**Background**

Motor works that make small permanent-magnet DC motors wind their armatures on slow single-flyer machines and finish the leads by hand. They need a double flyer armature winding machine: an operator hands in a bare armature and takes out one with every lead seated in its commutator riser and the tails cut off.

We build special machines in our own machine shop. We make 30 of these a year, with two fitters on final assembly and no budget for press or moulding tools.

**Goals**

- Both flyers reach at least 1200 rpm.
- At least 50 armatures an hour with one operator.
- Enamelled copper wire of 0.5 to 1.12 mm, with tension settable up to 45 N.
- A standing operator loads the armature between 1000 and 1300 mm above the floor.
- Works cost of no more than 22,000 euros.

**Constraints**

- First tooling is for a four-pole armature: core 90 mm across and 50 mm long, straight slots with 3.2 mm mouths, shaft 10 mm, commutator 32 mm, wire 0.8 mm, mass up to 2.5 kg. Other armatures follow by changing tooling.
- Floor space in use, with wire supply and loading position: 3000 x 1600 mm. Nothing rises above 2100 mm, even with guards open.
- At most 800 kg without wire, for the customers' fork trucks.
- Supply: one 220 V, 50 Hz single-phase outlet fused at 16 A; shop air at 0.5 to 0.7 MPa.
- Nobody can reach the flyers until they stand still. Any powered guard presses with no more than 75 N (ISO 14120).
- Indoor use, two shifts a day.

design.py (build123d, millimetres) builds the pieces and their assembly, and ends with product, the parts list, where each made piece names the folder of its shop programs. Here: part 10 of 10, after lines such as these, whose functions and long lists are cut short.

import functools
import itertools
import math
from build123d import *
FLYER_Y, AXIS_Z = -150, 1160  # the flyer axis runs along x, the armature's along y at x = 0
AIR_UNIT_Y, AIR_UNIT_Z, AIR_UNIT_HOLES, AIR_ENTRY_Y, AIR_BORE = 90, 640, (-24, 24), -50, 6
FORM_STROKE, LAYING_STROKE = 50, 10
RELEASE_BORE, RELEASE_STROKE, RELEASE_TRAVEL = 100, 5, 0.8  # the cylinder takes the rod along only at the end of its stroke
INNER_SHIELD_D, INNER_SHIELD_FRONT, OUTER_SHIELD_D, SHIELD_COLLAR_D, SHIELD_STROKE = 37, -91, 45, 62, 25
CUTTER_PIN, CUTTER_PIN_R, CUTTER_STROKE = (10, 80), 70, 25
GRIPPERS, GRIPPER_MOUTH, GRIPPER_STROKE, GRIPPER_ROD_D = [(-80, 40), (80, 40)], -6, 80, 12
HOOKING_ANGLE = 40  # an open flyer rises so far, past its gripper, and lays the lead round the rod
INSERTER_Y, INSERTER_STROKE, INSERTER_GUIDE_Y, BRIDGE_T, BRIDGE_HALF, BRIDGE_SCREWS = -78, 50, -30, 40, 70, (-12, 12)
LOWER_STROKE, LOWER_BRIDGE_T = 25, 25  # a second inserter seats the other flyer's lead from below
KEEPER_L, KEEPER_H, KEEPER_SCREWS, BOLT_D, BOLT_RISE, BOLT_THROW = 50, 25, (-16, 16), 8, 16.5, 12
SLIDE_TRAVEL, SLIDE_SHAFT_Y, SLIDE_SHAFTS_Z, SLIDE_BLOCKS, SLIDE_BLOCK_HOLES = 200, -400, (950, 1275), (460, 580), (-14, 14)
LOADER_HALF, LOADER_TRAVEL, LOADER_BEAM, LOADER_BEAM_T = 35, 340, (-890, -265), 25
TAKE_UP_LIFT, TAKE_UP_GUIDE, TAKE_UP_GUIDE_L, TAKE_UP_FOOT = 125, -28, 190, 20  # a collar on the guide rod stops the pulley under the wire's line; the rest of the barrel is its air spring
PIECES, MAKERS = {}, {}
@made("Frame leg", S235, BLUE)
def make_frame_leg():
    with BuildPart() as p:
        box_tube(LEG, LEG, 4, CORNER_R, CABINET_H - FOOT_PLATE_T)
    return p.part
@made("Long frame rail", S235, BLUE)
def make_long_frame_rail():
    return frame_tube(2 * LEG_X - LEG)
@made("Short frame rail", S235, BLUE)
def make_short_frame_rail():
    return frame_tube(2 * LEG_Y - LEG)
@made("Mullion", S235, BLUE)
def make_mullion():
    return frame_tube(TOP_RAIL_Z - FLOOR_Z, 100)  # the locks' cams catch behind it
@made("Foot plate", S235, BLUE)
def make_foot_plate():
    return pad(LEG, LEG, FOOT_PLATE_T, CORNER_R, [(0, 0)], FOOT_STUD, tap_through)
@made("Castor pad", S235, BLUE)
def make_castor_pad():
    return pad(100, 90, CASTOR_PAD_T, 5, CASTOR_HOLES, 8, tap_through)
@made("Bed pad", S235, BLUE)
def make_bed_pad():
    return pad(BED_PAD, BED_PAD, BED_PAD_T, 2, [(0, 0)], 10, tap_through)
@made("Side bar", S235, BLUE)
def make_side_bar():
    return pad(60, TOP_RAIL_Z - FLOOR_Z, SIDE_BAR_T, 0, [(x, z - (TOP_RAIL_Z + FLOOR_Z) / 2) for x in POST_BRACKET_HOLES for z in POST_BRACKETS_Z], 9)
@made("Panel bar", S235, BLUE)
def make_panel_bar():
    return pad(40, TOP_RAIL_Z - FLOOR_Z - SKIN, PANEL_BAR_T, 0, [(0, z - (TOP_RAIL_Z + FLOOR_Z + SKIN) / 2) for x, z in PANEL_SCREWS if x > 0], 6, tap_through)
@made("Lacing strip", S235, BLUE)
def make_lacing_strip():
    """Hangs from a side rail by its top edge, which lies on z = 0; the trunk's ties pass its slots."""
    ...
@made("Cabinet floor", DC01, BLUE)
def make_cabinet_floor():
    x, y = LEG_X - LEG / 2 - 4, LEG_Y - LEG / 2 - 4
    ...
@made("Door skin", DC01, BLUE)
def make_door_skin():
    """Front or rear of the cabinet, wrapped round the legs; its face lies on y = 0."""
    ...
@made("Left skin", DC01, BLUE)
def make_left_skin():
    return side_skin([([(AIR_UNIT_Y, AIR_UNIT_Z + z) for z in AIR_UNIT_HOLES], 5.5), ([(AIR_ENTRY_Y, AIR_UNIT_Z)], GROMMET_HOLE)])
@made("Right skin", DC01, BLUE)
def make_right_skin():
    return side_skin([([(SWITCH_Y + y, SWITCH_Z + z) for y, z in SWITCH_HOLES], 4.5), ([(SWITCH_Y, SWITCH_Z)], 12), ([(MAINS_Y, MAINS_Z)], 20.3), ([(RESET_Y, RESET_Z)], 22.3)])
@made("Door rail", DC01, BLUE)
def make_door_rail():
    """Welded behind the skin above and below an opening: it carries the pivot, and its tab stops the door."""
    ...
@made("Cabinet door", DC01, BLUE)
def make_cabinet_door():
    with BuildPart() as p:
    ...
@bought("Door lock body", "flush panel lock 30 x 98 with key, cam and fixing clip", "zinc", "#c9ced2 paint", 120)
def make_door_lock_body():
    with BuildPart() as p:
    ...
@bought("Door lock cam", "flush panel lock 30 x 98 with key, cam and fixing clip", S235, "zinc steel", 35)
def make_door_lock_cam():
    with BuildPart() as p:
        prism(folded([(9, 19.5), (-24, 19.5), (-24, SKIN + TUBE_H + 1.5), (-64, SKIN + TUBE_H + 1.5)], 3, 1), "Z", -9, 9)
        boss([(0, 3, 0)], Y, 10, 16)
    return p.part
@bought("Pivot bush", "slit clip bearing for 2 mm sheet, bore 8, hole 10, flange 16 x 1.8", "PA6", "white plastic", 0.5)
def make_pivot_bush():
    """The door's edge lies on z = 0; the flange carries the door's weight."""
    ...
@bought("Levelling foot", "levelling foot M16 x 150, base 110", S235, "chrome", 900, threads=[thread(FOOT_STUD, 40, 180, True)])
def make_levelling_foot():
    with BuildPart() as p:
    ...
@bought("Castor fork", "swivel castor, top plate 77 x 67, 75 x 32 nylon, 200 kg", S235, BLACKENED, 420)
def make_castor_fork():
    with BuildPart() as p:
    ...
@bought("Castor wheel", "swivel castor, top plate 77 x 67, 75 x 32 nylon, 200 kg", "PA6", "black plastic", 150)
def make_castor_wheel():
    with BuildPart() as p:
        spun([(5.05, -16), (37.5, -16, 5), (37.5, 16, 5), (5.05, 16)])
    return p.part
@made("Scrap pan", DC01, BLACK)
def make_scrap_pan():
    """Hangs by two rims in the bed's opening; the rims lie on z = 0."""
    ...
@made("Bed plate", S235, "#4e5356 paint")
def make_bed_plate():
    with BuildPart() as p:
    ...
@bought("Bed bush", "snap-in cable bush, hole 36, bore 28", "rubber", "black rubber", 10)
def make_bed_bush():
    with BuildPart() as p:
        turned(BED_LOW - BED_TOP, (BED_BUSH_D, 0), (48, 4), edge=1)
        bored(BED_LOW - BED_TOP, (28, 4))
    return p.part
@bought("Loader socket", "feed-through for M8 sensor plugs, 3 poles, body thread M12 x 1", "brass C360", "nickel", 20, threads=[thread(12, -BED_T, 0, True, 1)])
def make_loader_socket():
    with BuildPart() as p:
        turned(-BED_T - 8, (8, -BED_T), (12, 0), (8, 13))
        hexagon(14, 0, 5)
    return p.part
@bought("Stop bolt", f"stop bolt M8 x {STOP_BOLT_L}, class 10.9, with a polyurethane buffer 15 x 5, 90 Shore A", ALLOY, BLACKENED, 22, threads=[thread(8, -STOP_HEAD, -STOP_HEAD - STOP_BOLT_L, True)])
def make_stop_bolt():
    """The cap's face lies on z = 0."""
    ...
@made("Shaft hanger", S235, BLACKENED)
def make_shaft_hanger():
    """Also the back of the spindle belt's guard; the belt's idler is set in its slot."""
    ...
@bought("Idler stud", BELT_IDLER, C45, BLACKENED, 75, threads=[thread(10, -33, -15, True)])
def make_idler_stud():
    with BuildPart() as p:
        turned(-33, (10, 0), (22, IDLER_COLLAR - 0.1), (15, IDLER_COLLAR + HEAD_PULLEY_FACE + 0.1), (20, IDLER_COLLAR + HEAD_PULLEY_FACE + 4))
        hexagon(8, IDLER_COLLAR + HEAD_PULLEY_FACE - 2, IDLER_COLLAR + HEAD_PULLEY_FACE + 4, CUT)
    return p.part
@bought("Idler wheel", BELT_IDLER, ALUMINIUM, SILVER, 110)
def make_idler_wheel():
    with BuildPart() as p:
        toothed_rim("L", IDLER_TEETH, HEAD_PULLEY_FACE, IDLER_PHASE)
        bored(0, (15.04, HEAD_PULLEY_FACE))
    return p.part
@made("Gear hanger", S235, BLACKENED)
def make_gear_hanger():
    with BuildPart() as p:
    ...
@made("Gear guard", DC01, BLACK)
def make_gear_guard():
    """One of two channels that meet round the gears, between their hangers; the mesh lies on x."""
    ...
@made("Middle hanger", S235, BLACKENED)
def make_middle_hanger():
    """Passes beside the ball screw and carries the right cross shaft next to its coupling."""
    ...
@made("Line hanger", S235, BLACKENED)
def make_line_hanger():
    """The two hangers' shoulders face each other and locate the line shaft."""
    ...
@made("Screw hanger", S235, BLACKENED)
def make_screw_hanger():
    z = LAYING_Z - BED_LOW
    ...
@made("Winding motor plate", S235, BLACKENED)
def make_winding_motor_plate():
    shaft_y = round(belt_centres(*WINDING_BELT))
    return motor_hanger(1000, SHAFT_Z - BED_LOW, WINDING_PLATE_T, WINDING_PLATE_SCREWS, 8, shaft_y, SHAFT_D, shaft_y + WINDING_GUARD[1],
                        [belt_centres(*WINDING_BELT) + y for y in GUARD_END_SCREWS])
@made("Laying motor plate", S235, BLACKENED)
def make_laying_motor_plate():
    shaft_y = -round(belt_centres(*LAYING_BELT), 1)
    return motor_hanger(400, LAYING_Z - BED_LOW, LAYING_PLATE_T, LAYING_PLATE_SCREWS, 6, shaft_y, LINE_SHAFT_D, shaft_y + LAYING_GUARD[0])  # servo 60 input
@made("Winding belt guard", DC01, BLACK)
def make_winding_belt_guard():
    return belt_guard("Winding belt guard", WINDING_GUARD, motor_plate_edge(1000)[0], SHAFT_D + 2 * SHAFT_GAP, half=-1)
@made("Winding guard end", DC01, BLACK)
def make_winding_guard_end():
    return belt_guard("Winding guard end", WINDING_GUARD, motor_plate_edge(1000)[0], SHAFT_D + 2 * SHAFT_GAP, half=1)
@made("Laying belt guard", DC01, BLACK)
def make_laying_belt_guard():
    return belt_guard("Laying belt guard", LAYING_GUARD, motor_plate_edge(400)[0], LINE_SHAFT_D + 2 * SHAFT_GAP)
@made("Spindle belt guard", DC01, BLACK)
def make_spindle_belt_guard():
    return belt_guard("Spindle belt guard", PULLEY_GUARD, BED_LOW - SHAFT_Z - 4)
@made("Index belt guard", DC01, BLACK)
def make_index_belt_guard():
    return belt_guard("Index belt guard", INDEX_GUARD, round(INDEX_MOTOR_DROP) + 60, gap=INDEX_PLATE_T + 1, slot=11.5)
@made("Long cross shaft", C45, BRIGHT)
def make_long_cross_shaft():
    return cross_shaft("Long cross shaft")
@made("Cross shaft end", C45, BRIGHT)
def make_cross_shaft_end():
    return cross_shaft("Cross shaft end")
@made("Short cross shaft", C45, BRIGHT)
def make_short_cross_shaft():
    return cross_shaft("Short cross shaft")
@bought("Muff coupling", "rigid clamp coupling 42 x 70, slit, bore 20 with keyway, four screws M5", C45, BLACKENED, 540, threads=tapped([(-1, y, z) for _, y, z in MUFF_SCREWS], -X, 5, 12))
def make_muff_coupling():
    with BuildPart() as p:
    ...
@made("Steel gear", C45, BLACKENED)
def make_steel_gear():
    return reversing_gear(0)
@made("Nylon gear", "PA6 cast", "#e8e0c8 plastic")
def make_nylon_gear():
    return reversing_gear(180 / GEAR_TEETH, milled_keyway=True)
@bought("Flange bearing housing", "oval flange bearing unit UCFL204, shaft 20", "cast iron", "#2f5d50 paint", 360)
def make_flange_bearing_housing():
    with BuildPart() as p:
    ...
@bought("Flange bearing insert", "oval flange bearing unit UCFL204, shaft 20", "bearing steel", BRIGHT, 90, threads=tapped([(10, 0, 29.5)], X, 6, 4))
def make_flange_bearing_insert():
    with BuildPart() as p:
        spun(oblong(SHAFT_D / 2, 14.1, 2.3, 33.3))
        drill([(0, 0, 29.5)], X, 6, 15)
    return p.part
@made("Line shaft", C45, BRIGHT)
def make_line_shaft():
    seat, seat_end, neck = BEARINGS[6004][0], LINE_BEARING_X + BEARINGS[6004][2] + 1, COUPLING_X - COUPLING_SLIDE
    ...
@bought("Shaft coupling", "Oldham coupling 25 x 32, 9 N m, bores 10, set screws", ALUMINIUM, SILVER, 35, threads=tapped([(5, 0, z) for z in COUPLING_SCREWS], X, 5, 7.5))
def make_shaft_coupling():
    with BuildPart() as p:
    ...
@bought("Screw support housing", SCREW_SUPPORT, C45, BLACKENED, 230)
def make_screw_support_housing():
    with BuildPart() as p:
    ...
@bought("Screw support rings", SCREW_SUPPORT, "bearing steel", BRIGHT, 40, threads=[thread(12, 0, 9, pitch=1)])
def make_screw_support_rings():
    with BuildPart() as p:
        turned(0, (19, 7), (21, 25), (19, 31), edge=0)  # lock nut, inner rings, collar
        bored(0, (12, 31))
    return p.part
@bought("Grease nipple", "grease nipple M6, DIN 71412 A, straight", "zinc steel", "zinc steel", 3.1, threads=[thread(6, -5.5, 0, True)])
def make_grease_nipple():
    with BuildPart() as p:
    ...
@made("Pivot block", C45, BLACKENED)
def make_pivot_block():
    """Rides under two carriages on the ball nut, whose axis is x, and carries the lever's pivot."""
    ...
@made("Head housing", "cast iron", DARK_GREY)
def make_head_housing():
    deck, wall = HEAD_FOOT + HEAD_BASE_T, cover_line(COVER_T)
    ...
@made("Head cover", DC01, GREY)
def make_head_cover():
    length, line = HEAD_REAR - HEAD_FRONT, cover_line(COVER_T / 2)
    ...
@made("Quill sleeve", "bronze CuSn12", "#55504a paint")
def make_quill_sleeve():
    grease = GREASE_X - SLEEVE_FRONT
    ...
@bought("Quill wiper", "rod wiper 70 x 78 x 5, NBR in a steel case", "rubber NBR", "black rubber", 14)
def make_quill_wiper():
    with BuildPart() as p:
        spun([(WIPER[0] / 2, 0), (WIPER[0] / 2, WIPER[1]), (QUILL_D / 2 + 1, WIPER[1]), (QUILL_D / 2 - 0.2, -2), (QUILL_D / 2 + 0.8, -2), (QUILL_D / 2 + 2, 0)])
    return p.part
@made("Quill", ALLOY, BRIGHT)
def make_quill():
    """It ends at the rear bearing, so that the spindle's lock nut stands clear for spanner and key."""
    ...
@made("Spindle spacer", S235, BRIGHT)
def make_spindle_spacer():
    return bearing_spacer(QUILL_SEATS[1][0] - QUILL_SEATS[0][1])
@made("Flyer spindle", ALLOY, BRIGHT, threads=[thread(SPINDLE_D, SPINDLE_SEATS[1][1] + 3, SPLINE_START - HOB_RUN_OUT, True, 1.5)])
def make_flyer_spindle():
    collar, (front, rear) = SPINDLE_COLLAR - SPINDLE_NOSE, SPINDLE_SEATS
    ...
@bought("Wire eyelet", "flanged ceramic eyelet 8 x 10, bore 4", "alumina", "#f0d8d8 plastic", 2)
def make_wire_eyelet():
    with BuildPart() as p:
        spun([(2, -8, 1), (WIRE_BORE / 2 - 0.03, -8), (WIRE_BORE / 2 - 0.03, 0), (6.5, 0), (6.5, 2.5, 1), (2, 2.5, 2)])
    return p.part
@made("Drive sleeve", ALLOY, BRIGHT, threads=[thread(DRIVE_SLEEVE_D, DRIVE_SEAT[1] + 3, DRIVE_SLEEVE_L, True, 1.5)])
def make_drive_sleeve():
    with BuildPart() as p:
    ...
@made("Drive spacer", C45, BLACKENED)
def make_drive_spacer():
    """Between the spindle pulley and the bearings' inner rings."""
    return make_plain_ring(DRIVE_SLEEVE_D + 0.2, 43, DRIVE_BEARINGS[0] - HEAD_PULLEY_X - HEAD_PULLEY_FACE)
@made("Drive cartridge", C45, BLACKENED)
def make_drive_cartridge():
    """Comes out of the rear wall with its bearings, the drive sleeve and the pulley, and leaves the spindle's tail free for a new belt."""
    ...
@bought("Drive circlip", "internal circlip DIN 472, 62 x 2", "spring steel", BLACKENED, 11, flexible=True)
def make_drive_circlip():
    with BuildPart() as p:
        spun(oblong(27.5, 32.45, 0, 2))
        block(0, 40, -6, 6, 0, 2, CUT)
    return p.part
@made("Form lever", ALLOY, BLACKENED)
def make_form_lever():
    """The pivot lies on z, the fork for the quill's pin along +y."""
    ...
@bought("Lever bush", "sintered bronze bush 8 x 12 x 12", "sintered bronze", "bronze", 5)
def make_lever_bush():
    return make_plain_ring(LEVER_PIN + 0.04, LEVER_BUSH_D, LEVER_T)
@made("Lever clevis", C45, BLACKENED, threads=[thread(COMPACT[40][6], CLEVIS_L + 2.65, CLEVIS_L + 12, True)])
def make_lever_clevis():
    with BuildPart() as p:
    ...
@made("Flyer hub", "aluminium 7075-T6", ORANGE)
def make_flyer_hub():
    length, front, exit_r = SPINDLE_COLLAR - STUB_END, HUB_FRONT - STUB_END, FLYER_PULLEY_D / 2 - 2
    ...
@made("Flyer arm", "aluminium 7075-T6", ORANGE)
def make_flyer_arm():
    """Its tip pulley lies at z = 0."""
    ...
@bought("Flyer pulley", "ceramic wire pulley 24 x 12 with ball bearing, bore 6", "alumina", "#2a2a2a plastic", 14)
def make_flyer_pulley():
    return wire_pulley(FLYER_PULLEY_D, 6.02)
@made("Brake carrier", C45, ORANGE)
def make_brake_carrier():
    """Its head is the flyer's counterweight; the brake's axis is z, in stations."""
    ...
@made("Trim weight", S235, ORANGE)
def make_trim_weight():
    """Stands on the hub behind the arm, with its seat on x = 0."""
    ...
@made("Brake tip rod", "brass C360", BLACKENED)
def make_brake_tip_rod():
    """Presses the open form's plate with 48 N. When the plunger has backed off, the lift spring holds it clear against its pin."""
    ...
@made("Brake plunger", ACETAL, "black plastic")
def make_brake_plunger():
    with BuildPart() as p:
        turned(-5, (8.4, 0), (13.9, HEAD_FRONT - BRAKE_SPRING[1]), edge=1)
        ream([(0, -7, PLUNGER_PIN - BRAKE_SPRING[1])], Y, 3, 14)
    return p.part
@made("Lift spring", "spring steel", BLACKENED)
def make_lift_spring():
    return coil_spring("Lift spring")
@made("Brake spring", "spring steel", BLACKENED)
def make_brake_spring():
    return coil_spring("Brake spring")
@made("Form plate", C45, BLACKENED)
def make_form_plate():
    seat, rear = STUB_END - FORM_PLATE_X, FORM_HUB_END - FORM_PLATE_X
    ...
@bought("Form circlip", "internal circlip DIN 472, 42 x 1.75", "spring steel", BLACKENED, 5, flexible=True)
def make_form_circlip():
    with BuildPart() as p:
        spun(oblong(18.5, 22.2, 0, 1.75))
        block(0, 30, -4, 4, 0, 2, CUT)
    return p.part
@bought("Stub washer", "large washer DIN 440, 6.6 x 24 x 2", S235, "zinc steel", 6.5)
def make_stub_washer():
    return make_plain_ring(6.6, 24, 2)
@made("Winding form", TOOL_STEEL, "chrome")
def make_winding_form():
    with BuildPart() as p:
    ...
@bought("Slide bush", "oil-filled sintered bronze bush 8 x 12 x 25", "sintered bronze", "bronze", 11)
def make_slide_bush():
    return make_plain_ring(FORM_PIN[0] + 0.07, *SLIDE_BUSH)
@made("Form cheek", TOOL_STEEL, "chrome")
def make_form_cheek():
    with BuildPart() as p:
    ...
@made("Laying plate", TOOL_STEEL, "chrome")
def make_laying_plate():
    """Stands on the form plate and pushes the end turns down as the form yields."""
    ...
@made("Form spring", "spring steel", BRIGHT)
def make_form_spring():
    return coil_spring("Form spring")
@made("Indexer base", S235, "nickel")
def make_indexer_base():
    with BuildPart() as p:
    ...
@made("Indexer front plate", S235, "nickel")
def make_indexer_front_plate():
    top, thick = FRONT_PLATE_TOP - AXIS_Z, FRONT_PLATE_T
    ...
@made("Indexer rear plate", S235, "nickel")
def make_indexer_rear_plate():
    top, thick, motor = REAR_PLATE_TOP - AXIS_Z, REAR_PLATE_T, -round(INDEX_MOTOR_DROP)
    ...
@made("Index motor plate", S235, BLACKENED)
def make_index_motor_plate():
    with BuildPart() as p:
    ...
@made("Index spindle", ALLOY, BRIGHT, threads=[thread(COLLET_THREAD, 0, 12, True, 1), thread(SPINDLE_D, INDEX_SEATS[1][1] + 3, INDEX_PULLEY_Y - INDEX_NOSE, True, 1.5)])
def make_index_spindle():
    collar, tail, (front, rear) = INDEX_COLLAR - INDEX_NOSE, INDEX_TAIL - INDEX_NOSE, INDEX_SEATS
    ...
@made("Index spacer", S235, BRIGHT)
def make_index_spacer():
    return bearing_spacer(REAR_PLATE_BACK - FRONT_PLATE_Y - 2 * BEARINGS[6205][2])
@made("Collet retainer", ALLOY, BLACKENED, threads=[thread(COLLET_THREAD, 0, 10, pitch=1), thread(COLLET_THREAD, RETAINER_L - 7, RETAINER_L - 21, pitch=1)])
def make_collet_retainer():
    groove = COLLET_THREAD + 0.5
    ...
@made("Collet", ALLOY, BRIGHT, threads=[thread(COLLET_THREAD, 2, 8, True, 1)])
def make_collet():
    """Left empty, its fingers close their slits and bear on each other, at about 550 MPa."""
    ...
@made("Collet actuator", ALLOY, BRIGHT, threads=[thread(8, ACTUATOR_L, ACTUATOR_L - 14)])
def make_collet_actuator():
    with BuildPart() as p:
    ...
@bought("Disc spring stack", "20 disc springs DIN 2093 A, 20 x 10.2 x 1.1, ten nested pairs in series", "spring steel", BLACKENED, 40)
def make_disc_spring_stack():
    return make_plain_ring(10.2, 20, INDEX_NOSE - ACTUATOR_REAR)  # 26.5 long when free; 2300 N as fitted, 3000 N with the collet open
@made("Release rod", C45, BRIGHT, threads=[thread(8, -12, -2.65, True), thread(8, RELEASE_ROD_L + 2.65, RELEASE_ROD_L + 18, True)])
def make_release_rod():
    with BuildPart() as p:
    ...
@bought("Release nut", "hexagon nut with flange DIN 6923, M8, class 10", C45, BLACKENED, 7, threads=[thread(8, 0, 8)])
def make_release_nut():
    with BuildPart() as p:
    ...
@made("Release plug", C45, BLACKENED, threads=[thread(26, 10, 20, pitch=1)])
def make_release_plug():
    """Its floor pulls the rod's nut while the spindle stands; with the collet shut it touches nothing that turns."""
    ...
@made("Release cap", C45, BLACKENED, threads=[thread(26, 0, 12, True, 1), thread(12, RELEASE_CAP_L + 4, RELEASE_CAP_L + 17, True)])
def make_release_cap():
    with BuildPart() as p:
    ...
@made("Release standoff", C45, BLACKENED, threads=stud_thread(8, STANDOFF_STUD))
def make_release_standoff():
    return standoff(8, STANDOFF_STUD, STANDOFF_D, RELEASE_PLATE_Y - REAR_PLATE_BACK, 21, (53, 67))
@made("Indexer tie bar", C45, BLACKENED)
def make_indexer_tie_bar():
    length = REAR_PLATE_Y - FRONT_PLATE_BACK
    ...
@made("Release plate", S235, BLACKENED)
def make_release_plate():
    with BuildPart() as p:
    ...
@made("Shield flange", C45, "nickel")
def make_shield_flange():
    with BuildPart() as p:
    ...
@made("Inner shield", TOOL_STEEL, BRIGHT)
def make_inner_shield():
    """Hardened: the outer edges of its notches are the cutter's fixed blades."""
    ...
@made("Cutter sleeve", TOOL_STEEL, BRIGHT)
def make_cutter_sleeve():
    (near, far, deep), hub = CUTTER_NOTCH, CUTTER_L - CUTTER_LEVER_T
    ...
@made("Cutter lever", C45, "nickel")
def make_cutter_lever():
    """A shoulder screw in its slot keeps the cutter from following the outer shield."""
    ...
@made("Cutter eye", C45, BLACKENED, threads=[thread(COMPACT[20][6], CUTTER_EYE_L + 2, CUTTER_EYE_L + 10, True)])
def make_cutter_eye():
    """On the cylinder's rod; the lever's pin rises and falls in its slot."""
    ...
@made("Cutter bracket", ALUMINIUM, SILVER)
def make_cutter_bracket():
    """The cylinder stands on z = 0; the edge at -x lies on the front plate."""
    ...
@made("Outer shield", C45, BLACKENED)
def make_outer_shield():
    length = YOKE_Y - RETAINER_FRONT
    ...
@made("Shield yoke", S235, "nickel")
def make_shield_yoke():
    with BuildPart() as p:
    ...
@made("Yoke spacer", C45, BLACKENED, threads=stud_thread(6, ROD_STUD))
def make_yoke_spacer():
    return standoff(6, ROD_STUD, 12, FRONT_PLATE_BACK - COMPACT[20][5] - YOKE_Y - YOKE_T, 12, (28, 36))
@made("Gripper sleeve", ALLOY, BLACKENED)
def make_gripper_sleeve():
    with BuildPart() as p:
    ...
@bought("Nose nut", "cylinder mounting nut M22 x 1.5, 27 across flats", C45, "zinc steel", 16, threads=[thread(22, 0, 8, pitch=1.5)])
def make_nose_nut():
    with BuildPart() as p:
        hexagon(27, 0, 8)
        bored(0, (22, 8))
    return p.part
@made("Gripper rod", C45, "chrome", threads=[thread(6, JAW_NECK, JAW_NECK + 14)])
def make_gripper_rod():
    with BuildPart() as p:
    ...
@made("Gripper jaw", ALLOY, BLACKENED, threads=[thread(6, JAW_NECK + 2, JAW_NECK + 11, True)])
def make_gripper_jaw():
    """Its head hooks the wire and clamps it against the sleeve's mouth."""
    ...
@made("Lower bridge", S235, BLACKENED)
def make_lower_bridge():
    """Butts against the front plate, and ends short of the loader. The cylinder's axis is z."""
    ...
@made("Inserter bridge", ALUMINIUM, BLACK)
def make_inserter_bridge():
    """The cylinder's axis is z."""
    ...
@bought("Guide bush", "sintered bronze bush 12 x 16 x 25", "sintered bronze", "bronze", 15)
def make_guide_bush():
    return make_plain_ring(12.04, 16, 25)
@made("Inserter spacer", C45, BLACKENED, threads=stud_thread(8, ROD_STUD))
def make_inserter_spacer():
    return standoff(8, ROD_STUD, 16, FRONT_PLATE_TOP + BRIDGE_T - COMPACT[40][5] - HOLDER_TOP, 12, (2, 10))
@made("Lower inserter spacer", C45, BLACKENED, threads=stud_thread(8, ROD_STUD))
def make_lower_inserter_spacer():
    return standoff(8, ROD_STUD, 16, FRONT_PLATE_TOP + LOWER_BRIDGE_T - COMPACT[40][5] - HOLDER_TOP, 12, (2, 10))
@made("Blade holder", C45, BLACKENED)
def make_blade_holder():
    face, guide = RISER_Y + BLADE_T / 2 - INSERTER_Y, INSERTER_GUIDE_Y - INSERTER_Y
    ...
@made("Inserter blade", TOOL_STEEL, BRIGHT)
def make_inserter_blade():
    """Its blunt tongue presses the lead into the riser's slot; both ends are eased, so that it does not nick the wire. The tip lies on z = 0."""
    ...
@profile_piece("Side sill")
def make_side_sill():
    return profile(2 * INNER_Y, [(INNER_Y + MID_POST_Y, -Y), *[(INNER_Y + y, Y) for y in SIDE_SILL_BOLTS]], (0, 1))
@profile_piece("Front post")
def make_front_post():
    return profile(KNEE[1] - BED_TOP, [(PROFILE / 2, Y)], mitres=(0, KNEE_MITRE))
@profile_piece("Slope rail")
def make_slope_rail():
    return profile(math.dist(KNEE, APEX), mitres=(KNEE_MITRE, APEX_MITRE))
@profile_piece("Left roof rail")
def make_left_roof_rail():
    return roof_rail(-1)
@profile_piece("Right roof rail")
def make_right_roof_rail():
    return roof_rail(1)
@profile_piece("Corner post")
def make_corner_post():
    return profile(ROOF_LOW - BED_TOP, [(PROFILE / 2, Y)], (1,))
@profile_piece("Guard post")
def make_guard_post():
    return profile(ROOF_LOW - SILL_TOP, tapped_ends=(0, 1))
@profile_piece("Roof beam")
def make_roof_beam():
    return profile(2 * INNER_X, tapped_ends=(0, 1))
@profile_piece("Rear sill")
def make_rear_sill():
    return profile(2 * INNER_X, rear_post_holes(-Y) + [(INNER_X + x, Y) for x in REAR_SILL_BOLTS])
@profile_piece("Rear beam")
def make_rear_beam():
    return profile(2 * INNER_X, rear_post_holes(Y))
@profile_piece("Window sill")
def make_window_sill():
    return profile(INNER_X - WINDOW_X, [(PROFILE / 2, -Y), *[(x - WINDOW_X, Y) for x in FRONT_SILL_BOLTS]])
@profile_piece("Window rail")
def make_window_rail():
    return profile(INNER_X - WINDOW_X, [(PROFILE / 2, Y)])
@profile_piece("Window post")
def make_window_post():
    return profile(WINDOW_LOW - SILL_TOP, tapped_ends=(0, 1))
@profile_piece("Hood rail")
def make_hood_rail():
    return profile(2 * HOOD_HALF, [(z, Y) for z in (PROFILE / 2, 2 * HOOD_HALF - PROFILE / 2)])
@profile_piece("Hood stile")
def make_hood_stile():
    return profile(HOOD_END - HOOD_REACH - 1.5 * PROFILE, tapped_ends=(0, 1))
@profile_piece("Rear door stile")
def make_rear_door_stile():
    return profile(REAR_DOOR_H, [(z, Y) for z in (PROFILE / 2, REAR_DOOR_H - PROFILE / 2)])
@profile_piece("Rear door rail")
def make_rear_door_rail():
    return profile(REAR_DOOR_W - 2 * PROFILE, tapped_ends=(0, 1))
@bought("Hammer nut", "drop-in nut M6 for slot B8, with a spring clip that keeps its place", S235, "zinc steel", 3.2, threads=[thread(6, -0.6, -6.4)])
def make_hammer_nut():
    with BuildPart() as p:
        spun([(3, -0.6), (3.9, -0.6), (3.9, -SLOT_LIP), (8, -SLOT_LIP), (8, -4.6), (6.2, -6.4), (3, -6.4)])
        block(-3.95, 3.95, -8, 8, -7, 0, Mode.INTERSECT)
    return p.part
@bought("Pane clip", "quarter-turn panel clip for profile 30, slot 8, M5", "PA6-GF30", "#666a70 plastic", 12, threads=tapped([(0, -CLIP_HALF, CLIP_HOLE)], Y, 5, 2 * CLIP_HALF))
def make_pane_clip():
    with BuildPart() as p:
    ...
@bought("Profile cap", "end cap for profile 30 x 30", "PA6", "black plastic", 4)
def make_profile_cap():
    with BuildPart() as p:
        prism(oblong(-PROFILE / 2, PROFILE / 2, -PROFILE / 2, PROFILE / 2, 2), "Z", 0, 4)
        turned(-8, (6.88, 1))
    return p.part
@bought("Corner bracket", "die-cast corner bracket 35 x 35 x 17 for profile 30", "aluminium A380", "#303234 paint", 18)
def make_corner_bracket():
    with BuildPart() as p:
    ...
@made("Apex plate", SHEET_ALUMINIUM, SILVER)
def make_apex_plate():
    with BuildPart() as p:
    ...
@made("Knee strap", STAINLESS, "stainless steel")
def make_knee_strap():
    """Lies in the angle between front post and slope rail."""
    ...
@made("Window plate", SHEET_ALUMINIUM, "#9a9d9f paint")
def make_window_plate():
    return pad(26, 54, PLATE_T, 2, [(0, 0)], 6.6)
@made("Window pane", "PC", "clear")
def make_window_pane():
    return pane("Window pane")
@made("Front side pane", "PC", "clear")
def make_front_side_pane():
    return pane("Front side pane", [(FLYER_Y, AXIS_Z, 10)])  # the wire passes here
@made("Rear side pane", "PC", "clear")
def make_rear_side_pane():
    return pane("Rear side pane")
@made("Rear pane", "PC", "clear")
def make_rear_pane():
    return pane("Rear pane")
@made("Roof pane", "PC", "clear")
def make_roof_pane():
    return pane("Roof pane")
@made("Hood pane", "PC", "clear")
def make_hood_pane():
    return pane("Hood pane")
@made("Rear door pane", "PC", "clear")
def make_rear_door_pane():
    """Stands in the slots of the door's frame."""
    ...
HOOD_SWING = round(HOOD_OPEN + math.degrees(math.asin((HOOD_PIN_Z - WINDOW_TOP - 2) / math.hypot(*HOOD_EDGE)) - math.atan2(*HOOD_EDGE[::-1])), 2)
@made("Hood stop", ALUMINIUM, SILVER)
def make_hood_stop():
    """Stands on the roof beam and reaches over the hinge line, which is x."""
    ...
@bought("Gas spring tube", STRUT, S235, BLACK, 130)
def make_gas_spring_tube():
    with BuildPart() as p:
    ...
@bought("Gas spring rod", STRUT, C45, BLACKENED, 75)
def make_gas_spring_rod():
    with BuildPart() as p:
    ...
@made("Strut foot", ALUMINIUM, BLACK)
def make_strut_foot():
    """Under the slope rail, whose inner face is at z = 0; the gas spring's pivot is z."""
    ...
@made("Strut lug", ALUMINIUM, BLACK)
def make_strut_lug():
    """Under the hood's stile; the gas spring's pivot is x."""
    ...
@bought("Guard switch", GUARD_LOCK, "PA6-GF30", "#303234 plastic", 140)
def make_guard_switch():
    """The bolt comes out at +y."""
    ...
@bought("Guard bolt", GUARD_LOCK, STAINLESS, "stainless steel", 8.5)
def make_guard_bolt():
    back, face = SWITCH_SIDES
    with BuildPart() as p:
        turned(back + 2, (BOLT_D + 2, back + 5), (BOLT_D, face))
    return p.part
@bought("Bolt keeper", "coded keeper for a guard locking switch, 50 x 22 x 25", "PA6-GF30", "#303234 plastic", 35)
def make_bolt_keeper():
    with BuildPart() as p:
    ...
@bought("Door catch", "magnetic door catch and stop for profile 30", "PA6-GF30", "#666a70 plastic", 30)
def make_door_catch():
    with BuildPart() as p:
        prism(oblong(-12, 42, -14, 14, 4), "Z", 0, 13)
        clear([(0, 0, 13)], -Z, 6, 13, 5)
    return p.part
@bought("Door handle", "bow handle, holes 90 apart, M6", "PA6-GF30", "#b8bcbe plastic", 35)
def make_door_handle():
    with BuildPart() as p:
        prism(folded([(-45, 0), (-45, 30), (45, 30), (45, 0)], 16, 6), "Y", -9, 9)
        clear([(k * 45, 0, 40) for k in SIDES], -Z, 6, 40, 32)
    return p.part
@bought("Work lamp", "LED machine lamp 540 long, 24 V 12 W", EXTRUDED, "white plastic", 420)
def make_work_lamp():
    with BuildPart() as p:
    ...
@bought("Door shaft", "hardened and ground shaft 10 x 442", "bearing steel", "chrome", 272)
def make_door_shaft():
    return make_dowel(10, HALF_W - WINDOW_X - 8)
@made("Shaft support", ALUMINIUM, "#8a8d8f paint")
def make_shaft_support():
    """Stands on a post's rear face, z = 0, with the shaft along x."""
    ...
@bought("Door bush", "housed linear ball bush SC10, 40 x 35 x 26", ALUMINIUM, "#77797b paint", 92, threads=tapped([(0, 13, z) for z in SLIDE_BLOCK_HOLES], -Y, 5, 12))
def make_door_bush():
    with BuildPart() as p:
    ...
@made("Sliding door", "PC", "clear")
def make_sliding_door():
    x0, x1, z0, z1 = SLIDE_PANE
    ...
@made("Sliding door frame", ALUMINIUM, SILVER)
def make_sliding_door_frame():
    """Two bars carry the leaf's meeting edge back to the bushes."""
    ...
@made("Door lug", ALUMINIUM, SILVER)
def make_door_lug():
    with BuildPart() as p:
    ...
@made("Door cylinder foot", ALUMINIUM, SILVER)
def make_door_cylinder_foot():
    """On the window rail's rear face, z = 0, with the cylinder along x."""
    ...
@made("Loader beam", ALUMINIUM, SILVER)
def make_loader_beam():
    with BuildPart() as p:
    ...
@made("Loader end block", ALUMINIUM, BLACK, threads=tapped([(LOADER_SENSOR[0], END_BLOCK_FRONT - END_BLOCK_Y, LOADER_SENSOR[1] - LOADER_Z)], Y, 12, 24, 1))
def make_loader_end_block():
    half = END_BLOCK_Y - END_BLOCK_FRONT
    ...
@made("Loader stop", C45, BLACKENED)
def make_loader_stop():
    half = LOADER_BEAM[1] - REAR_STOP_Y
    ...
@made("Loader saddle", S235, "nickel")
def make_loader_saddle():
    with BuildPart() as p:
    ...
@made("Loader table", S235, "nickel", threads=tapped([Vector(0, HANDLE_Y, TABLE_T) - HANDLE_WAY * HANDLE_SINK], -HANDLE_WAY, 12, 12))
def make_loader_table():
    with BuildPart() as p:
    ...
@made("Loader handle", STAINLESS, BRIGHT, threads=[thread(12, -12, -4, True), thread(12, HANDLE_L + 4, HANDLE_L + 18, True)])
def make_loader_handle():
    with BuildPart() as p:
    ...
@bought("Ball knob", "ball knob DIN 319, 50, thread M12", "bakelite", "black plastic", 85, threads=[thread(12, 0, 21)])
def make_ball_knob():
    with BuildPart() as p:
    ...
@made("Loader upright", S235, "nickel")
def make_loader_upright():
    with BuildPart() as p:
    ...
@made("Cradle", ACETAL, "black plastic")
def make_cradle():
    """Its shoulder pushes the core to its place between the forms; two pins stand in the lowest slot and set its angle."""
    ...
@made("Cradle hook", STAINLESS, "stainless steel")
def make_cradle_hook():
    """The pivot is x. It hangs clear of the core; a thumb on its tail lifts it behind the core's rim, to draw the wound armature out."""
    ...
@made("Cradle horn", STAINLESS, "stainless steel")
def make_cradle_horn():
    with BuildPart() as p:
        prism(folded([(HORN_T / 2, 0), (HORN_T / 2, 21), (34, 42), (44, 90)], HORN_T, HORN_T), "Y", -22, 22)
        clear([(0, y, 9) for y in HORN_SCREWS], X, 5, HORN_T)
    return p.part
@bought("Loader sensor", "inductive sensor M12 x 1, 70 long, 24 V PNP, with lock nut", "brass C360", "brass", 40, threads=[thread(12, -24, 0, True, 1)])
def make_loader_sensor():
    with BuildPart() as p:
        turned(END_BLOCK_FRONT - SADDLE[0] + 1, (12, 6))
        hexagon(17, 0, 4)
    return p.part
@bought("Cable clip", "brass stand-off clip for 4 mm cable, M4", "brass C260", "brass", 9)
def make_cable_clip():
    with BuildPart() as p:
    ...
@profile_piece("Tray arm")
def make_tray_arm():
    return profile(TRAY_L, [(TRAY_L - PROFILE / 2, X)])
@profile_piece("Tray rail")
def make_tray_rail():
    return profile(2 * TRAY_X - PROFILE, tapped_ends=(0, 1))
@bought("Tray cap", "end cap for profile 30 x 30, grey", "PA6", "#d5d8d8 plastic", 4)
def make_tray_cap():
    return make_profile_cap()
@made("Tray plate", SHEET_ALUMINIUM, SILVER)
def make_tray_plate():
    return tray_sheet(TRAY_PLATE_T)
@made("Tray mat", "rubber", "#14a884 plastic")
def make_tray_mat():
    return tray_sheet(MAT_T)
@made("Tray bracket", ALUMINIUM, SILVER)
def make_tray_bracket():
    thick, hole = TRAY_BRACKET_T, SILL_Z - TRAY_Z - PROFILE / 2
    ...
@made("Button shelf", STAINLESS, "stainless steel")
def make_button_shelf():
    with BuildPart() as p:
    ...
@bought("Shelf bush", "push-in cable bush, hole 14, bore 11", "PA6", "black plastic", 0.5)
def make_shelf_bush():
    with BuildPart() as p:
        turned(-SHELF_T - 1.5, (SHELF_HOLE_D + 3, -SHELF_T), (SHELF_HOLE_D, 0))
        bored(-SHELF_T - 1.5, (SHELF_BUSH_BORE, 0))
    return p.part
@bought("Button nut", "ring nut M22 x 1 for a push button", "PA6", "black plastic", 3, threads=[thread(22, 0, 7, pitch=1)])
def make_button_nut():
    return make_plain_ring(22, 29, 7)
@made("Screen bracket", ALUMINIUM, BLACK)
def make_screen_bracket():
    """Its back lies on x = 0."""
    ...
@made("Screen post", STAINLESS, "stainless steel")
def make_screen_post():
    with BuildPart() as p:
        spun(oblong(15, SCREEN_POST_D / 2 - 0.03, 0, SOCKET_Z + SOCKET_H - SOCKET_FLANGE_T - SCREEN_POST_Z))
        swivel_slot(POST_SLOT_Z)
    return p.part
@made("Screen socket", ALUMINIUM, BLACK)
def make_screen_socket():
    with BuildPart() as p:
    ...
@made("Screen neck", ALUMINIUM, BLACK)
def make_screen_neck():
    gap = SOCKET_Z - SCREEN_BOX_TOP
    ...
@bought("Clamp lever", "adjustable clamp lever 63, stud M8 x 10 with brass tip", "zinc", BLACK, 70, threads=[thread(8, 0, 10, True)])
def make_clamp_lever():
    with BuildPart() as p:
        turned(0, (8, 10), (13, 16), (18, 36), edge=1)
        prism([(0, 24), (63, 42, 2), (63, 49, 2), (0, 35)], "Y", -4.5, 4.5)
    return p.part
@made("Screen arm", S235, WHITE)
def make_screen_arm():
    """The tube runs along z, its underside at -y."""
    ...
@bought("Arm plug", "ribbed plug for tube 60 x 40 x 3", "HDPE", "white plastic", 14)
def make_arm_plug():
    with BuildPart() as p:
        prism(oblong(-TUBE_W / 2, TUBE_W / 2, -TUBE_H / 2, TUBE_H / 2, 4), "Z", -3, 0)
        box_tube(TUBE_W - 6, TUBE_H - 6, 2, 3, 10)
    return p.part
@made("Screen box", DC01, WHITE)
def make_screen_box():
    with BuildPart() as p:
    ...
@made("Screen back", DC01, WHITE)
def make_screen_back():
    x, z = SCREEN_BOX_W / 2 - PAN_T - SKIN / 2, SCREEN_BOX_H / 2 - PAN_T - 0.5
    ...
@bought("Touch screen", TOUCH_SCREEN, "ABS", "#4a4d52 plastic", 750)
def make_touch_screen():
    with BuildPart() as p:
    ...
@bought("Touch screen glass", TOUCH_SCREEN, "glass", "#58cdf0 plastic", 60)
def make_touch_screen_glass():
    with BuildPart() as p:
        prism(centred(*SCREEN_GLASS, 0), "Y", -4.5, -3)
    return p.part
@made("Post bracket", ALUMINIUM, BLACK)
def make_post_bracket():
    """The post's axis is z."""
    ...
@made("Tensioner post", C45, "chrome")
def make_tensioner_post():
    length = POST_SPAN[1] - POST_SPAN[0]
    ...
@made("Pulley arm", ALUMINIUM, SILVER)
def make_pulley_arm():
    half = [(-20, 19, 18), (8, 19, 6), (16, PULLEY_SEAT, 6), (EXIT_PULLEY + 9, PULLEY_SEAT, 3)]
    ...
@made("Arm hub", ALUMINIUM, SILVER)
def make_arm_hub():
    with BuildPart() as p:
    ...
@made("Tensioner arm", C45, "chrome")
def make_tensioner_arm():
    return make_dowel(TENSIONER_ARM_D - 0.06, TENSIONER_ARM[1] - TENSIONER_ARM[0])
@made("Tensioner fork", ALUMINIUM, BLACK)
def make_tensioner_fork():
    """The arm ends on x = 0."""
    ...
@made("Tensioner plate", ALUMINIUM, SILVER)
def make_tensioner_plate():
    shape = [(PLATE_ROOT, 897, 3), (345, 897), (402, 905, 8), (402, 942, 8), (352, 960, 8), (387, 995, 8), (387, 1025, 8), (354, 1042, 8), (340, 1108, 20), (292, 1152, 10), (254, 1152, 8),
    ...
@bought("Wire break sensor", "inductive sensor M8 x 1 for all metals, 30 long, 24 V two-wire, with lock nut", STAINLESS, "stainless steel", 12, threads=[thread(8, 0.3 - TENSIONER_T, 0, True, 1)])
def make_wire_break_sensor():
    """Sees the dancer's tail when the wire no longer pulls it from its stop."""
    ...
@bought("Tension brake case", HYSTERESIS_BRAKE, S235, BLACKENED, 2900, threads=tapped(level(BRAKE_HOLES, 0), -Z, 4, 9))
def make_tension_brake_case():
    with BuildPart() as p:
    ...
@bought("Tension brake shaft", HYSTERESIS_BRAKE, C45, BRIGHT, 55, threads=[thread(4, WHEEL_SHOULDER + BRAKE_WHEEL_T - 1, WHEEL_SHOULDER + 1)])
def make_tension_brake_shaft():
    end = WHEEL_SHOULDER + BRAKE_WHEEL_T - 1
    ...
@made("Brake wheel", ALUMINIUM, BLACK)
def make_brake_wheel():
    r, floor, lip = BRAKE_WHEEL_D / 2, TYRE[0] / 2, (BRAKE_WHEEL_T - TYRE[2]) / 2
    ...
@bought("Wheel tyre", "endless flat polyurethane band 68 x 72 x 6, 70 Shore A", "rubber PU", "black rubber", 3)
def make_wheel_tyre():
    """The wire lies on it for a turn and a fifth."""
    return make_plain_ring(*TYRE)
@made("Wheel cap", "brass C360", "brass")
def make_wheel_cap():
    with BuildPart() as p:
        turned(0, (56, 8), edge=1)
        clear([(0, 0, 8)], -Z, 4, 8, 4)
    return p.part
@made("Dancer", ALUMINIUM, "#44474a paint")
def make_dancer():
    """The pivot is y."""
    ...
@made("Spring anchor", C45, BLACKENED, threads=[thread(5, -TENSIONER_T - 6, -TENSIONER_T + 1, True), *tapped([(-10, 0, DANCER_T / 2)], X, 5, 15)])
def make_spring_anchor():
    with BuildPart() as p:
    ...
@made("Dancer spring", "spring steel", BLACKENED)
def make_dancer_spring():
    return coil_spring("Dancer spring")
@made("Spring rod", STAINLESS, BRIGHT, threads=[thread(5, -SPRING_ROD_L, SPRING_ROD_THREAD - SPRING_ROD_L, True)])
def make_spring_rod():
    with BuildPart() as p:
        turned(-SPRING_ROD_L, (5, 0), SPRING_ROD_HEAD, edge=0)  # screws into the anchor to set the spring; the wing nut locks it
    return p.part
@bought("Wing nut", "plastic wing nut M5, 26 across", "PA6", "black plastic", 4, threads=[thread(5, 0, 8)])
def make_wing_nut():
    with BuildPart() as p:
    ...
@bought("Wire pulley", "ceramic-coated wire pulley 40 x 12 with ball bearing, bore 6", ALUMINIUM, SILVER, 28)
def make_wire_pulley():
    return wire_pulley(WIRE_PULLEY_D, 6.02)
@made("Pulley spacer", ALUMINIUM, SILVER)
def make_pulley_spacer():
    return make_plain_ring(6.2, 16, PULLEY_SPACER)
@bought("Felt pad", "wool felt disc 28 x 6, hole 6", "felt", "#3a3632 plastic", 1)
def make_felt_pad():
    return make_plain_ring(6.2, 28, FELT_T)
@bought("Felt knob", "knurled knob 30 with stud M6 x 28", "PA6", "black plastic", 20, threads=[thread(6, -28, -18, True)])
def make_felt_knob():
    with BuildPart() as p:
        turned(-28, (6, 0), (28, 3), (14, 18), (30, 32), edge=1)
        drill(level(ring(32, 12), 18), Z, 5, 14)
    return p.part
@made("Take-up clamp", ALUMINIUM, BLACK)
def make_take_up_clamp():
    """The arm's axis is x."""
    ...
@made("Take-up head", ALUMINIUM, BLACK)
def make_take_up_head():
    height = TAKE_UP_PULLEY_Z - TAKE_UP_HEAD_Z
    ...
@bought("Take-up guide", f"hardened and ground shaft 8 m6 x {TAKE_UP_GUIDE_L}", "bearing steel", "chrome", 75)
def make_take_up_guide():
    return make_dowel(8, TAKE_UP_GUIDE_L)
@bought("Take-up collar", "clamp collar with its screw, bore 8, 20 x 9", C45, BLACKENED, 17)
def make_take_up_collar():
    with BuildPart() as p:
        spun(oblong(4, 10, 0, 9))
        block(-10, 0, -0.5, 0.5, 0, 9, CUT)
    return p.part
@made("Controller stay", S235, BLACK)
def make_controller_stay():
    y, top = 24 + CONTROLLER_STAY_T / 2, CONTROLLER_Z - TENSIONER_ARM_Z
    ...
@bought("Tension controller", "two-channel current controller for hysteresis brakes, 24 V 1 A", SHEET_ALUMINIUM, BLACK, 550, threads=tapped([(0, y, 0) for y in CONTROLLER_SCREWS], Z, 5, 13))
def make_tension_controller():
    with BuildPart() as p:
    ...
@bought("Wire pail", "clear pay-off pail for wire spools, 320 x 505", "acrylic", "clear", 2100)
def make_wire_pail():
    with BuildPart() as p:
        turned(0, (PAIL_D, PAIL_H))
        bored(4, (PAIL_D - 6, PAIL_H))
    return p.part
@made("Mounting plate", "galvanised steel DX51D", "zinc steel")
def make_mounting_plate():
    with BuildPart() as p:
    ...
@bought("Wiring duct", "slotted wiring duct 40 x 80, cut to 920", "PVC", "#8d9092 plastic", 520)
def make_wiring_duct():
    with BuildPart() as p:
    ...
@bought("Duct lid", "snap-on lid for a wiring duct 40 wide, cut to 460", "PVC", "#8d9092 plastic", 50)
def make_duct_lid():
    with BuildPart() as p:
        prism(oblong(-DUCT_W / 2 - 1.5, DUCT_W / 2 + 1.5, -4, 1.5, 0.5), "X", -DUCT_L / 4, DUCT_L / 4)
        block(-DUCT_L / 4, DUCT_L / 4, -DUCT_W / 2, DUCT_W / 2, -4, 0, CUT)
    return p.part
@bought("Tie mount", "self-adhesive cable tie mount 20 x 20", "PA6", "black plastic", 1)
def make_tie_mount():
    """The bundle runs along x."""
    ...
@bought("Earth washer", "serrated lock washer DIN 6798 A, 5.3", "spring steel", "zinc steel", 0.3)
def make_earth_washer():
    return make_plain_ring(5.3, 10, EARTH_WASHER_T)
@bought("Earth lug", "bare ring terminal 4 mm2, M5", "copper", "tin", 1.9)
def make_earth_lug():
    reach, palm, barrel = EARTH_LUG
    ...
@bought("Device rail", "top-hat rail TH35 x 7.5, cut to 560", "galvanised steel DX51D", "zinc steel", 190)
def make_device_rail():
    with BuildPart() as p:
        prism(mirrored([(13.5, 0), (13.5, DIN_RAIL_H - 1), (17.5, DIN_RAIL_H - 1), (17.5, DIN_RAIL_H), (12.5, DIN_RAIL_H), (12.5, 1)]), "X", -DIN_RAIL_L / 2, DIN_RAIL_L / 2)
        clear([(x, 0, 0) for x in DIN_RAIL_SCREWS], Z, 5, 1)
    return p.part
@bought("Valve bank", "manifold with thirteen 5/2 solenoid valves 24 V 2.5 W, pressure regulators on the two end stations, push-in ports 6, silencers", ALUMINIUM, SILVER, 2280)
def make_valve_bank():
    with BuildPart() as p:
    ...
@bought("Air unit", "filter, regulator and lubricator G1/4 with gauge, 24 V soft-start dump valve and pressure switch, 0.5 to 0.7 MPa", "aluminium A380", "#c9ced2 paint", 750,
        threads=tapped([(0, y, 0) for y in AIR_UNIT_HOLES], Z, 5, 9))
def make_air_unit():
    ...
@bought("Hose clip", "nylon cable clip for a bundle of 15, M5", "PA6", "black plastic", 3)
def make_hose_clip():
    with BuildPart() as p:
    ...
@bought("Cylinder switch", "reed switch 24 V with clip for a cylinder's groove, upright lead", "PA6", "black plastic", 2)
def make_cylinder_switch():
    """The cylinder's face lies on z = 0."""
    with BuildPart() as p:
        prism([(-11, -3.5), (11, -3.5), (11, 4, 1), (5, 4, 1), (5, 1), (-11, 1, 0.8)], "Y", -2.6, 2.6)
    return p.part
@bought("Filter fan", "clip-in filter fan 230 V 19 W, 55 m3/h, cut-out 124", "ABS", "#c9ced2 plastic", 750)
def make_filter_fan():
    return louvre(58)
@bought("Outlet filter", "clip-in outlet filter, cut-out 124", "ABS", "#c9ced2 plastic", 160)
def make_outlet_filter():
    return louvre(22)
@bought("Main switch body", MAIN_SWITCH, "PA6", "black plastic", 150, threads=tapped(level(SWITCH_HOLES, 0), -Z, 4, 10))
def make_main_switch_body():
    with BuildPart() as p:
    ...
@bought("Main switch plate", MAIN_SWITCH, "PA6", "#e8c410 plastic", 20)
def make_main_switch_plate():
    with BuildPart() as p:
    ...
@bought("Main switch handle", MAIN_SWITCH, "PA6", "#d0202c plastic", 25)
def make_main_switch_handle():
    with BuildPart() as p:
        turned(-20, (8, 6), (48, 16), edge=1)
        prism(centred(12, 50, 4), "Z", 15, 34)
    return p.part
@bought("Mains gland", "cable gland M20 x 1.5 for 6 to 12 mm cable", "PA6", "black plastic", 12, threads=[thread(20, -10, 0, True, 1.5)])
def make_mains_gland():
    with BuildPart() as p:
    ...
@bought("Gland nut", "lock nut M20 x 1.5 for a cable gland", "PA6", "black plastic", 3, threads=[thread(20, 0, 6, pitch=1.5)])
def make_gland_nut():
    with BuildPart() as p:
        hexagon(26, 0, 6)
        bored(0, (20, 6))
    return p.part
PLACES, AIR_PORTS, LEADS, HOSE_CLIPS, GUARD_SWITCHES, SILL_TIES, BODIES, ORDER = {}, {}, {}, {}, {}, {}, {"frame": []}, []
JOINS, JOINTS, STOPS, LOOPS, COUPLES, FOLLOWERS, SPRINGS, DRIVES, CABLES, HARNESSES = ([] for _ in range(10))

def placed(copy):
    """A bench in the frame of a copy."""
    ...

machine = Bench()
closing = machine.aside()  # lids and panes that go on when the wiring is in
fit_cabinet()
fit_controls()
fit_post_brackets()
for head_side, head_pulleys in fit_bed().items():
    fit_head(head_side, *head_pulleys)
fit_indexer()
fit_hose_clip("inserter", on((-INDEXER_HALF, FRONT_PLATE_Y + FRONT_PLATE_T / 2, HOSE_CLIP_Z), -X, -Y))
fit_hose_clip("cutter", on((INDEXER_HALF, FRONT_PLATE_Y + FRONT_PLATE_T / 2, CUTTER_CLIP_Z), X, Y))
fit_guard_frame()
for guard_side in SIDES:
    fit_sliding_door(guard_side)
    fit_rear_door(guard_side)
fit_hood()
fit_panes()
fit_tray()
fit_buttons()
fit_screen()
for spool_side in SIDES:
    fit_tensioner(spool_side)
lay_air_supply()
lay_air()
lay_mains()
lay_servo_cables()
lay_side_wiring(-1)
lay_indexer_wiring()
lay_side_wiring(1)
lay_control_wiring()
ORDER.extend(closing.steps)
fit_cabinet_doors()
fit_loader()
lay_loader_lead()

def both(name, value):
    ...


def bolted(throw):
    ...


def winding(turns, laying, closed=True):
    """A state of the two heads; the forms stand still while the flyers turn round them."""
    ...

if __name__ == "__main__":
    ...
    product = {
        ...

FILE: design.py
        "pieces": PIECES,
        "bodies": BODIES,
        "joins": JOINS,
        "joints": JOINTS,
        "stops": STOPS,
        "loops": LOOPS,
        "couples": COUPLES,
        "followers": FOLLOWERS,
        "springs": SPRINGS,
        "drives": DRIVES,
        "tools": [{"on": "Collet-1", "at": [0, FLYER_Y, AXIS_Z], "payload_kg": 3}, {"on": "Cradle-1", "at": [0, FLYER_Y - LOADER_TRAVEL, AXIS_Z], "payload_kg": 3}],
        # Mains 220 V 50 Hz 10 A: cord, main switch, C16 breaker; then the 10 A fuse and the contactor to the three drives, and the 2 A fuse to the fan and the 24 V supply.
        # 24 V 5 A: a fuse each for the safety relays (2 A), for PLC, valves, screen and lamp (2.5 A), and for sensors and tension controller (2 A).
        # The emergency stop and the switches of hood and rear doors lie in series in both channels of the safety relay, which the reset button arms.
        # It holds the contactor, the air unit's soft-start dump valve and the door relay.
        # The sliding doors' switches lie in both channels of the door relay, which holds the drives' safe torque off inputs and feeds the outputs for forms, grippers, shield, cutter and inserters.
        # All five guard switches lock by spring and close their contacts only when locked. Two PLC outputs reach their solenoids, each through a contact of the standstill monitor,
        # which listens to the winding motor: after a stop, a wire break or a power cut the guards stay bolted until the flyers stand.
        # One output frees the sliding doors in every cycle. The other frees hood and rear doors for service only, so that the safety relay, and with it the air, stays on for loading.
        # The PLC reads fifteen cylinder switches, the loader sensor, two wire break sensors, the pressure switch, two buttons, both relays and, over RS-485, the three absolute encoders.
        # It works thirteen valves, three drives, the guard locks and the lamp.
        # Air 6 bar: air unit, valve bank, cylinders. Frame, mounting plate, drives, motors, supply and fan are bonded to the earth terminals.
        "cables": CABLES,  # the two winding wires
        "harnesses": HARNESSES,
        "beside": ["Wire pail-1", "Wire pail-2"],
        "order": ORDER,
        "tolerances": {"together": [["Indexer base", mate] for mate in ("Bed plate", "Indexer front plate", "Indexer rear plate")]},
        "show": [
            {"move": {"hood": HOOD_SWING, "loader": LOADER_TRAVEL, "collet": RELEASE_STROKE}, "seconds": 0.9},
            {"move": {"collet": 0}, "seconds": 0.2},
            {"move": {"loader": 0}, "seconds": 0.5},
            {"move": both("sliding door", SLIDE_TRAVEL), "seconds": 0.5},
            {"move": bolted(BOLT_THROW), "seconds": 0.1},
            {"move": {**winding(0, 0), "shield": SHIELD_STROKE}, "seconds": 0.3},
            {"move": {**winding(3, LAYING_STROKE), **both("brake wheel", 1260), **both("dancer", 6), **both("take-up", TAKE_UP_LIFT)}, "seconds": 1.5, "steady": True},
            {"move": {**winding(3, 0, False), "shield": 0, **both("dancer", 0), **both("take-up", 0)}, "seconds": 0.3},
            {"move": {"index": 90}, "seconds": 0.3},
            {"move": {"inserter": INSERTER_STROKE, "lower inserter": LOWER_STROKE, "right gripper": GRIPPER_STROKE}, "seconds": 0.3},
            {"move": {"flyers": 3 * 360 + HOOKING_ANGLE}, "seconds": 0.2},
            {"move": {"right gripper": 0, "left gripper": GRIPPER_STROKE}, "seconds": 0.3},
            {"move": {"flyers": 3 * 360 - HOOKING_ANGLE}, "seconds": 0.3},
            {"move": {"left gripper": 0}, "seconds": 0.3},
            {"move": {"cutter": CUTTER_STROKE}, "seconds": 0.2},
            {"move": {**winding(3, 0, False), "cutter": 0, "inserter": 0, "lower inserter": 0}, "seconds": 0.3},
            {"move": bolted(0), "seconds": 0.1},
            {"move": {**both("sliding door", 0), "hood": 0}, "seconds": 0.7},
        ],
        "spec": {
            "size": [2600, 1400, 1875],
            "grams": 680000,
            "volts": 220,
            "watts": 2100,
            "flows": [{"of": "air", "bar": 6, "in": placed("Air unit-1").point((-55, 0, 30)), "out": placed("Air unit-1").point((55, 0, 30)), "bore": AIR_BORE}],
            "work": [{"drive": "inserter", "by": "fluid", "out": "inserter", "travel": INSERTER_STROKE, "newtons": 500, "rated": 754},
                     {"drive": "lower inserter", "by": "fluid", "out": "lower inserter", "travel": LOWER_STROKE, "newtons": 500, "rated": 754},
                     {"drive": "cutter", "by": "fluid", "out": "cutter sleeve", "travel": 20, "newtons": 8200, "rated": 188}],  # shears two wires of 1.25
            "loads": [{"joint": "flyers", "newton_metres": 6}, {"joint": "index", "newton_metres": 4.9}, {"on": "Tray mat-1", "newtons": 100, "way": [0, 0, -1]}],
            "mates": [["Laying motor plate-1", "servo 60 input"], ["Index motor plate-1", "servo 60 input"], ["Short cross shaft-1", "keyed shaft 20"], ["Steel gear-1", "keyed hub 20"],
                      ["Flyer hub-1", "keyed hub 25"], ["Pivot block-1", "nut housing 16"], ["Screw hanger-1", "FK 12 mount"], ["Shaft hanger-1", "UCFL 204 frame"],
                      ["Quill-1", "housing seat 6005"], ["Indexer rear plate-1", "housing seat 6205"], ["Guard post-1", "slot B8"], ["Stop box lid-1", "22 hole"]],
        },
    }
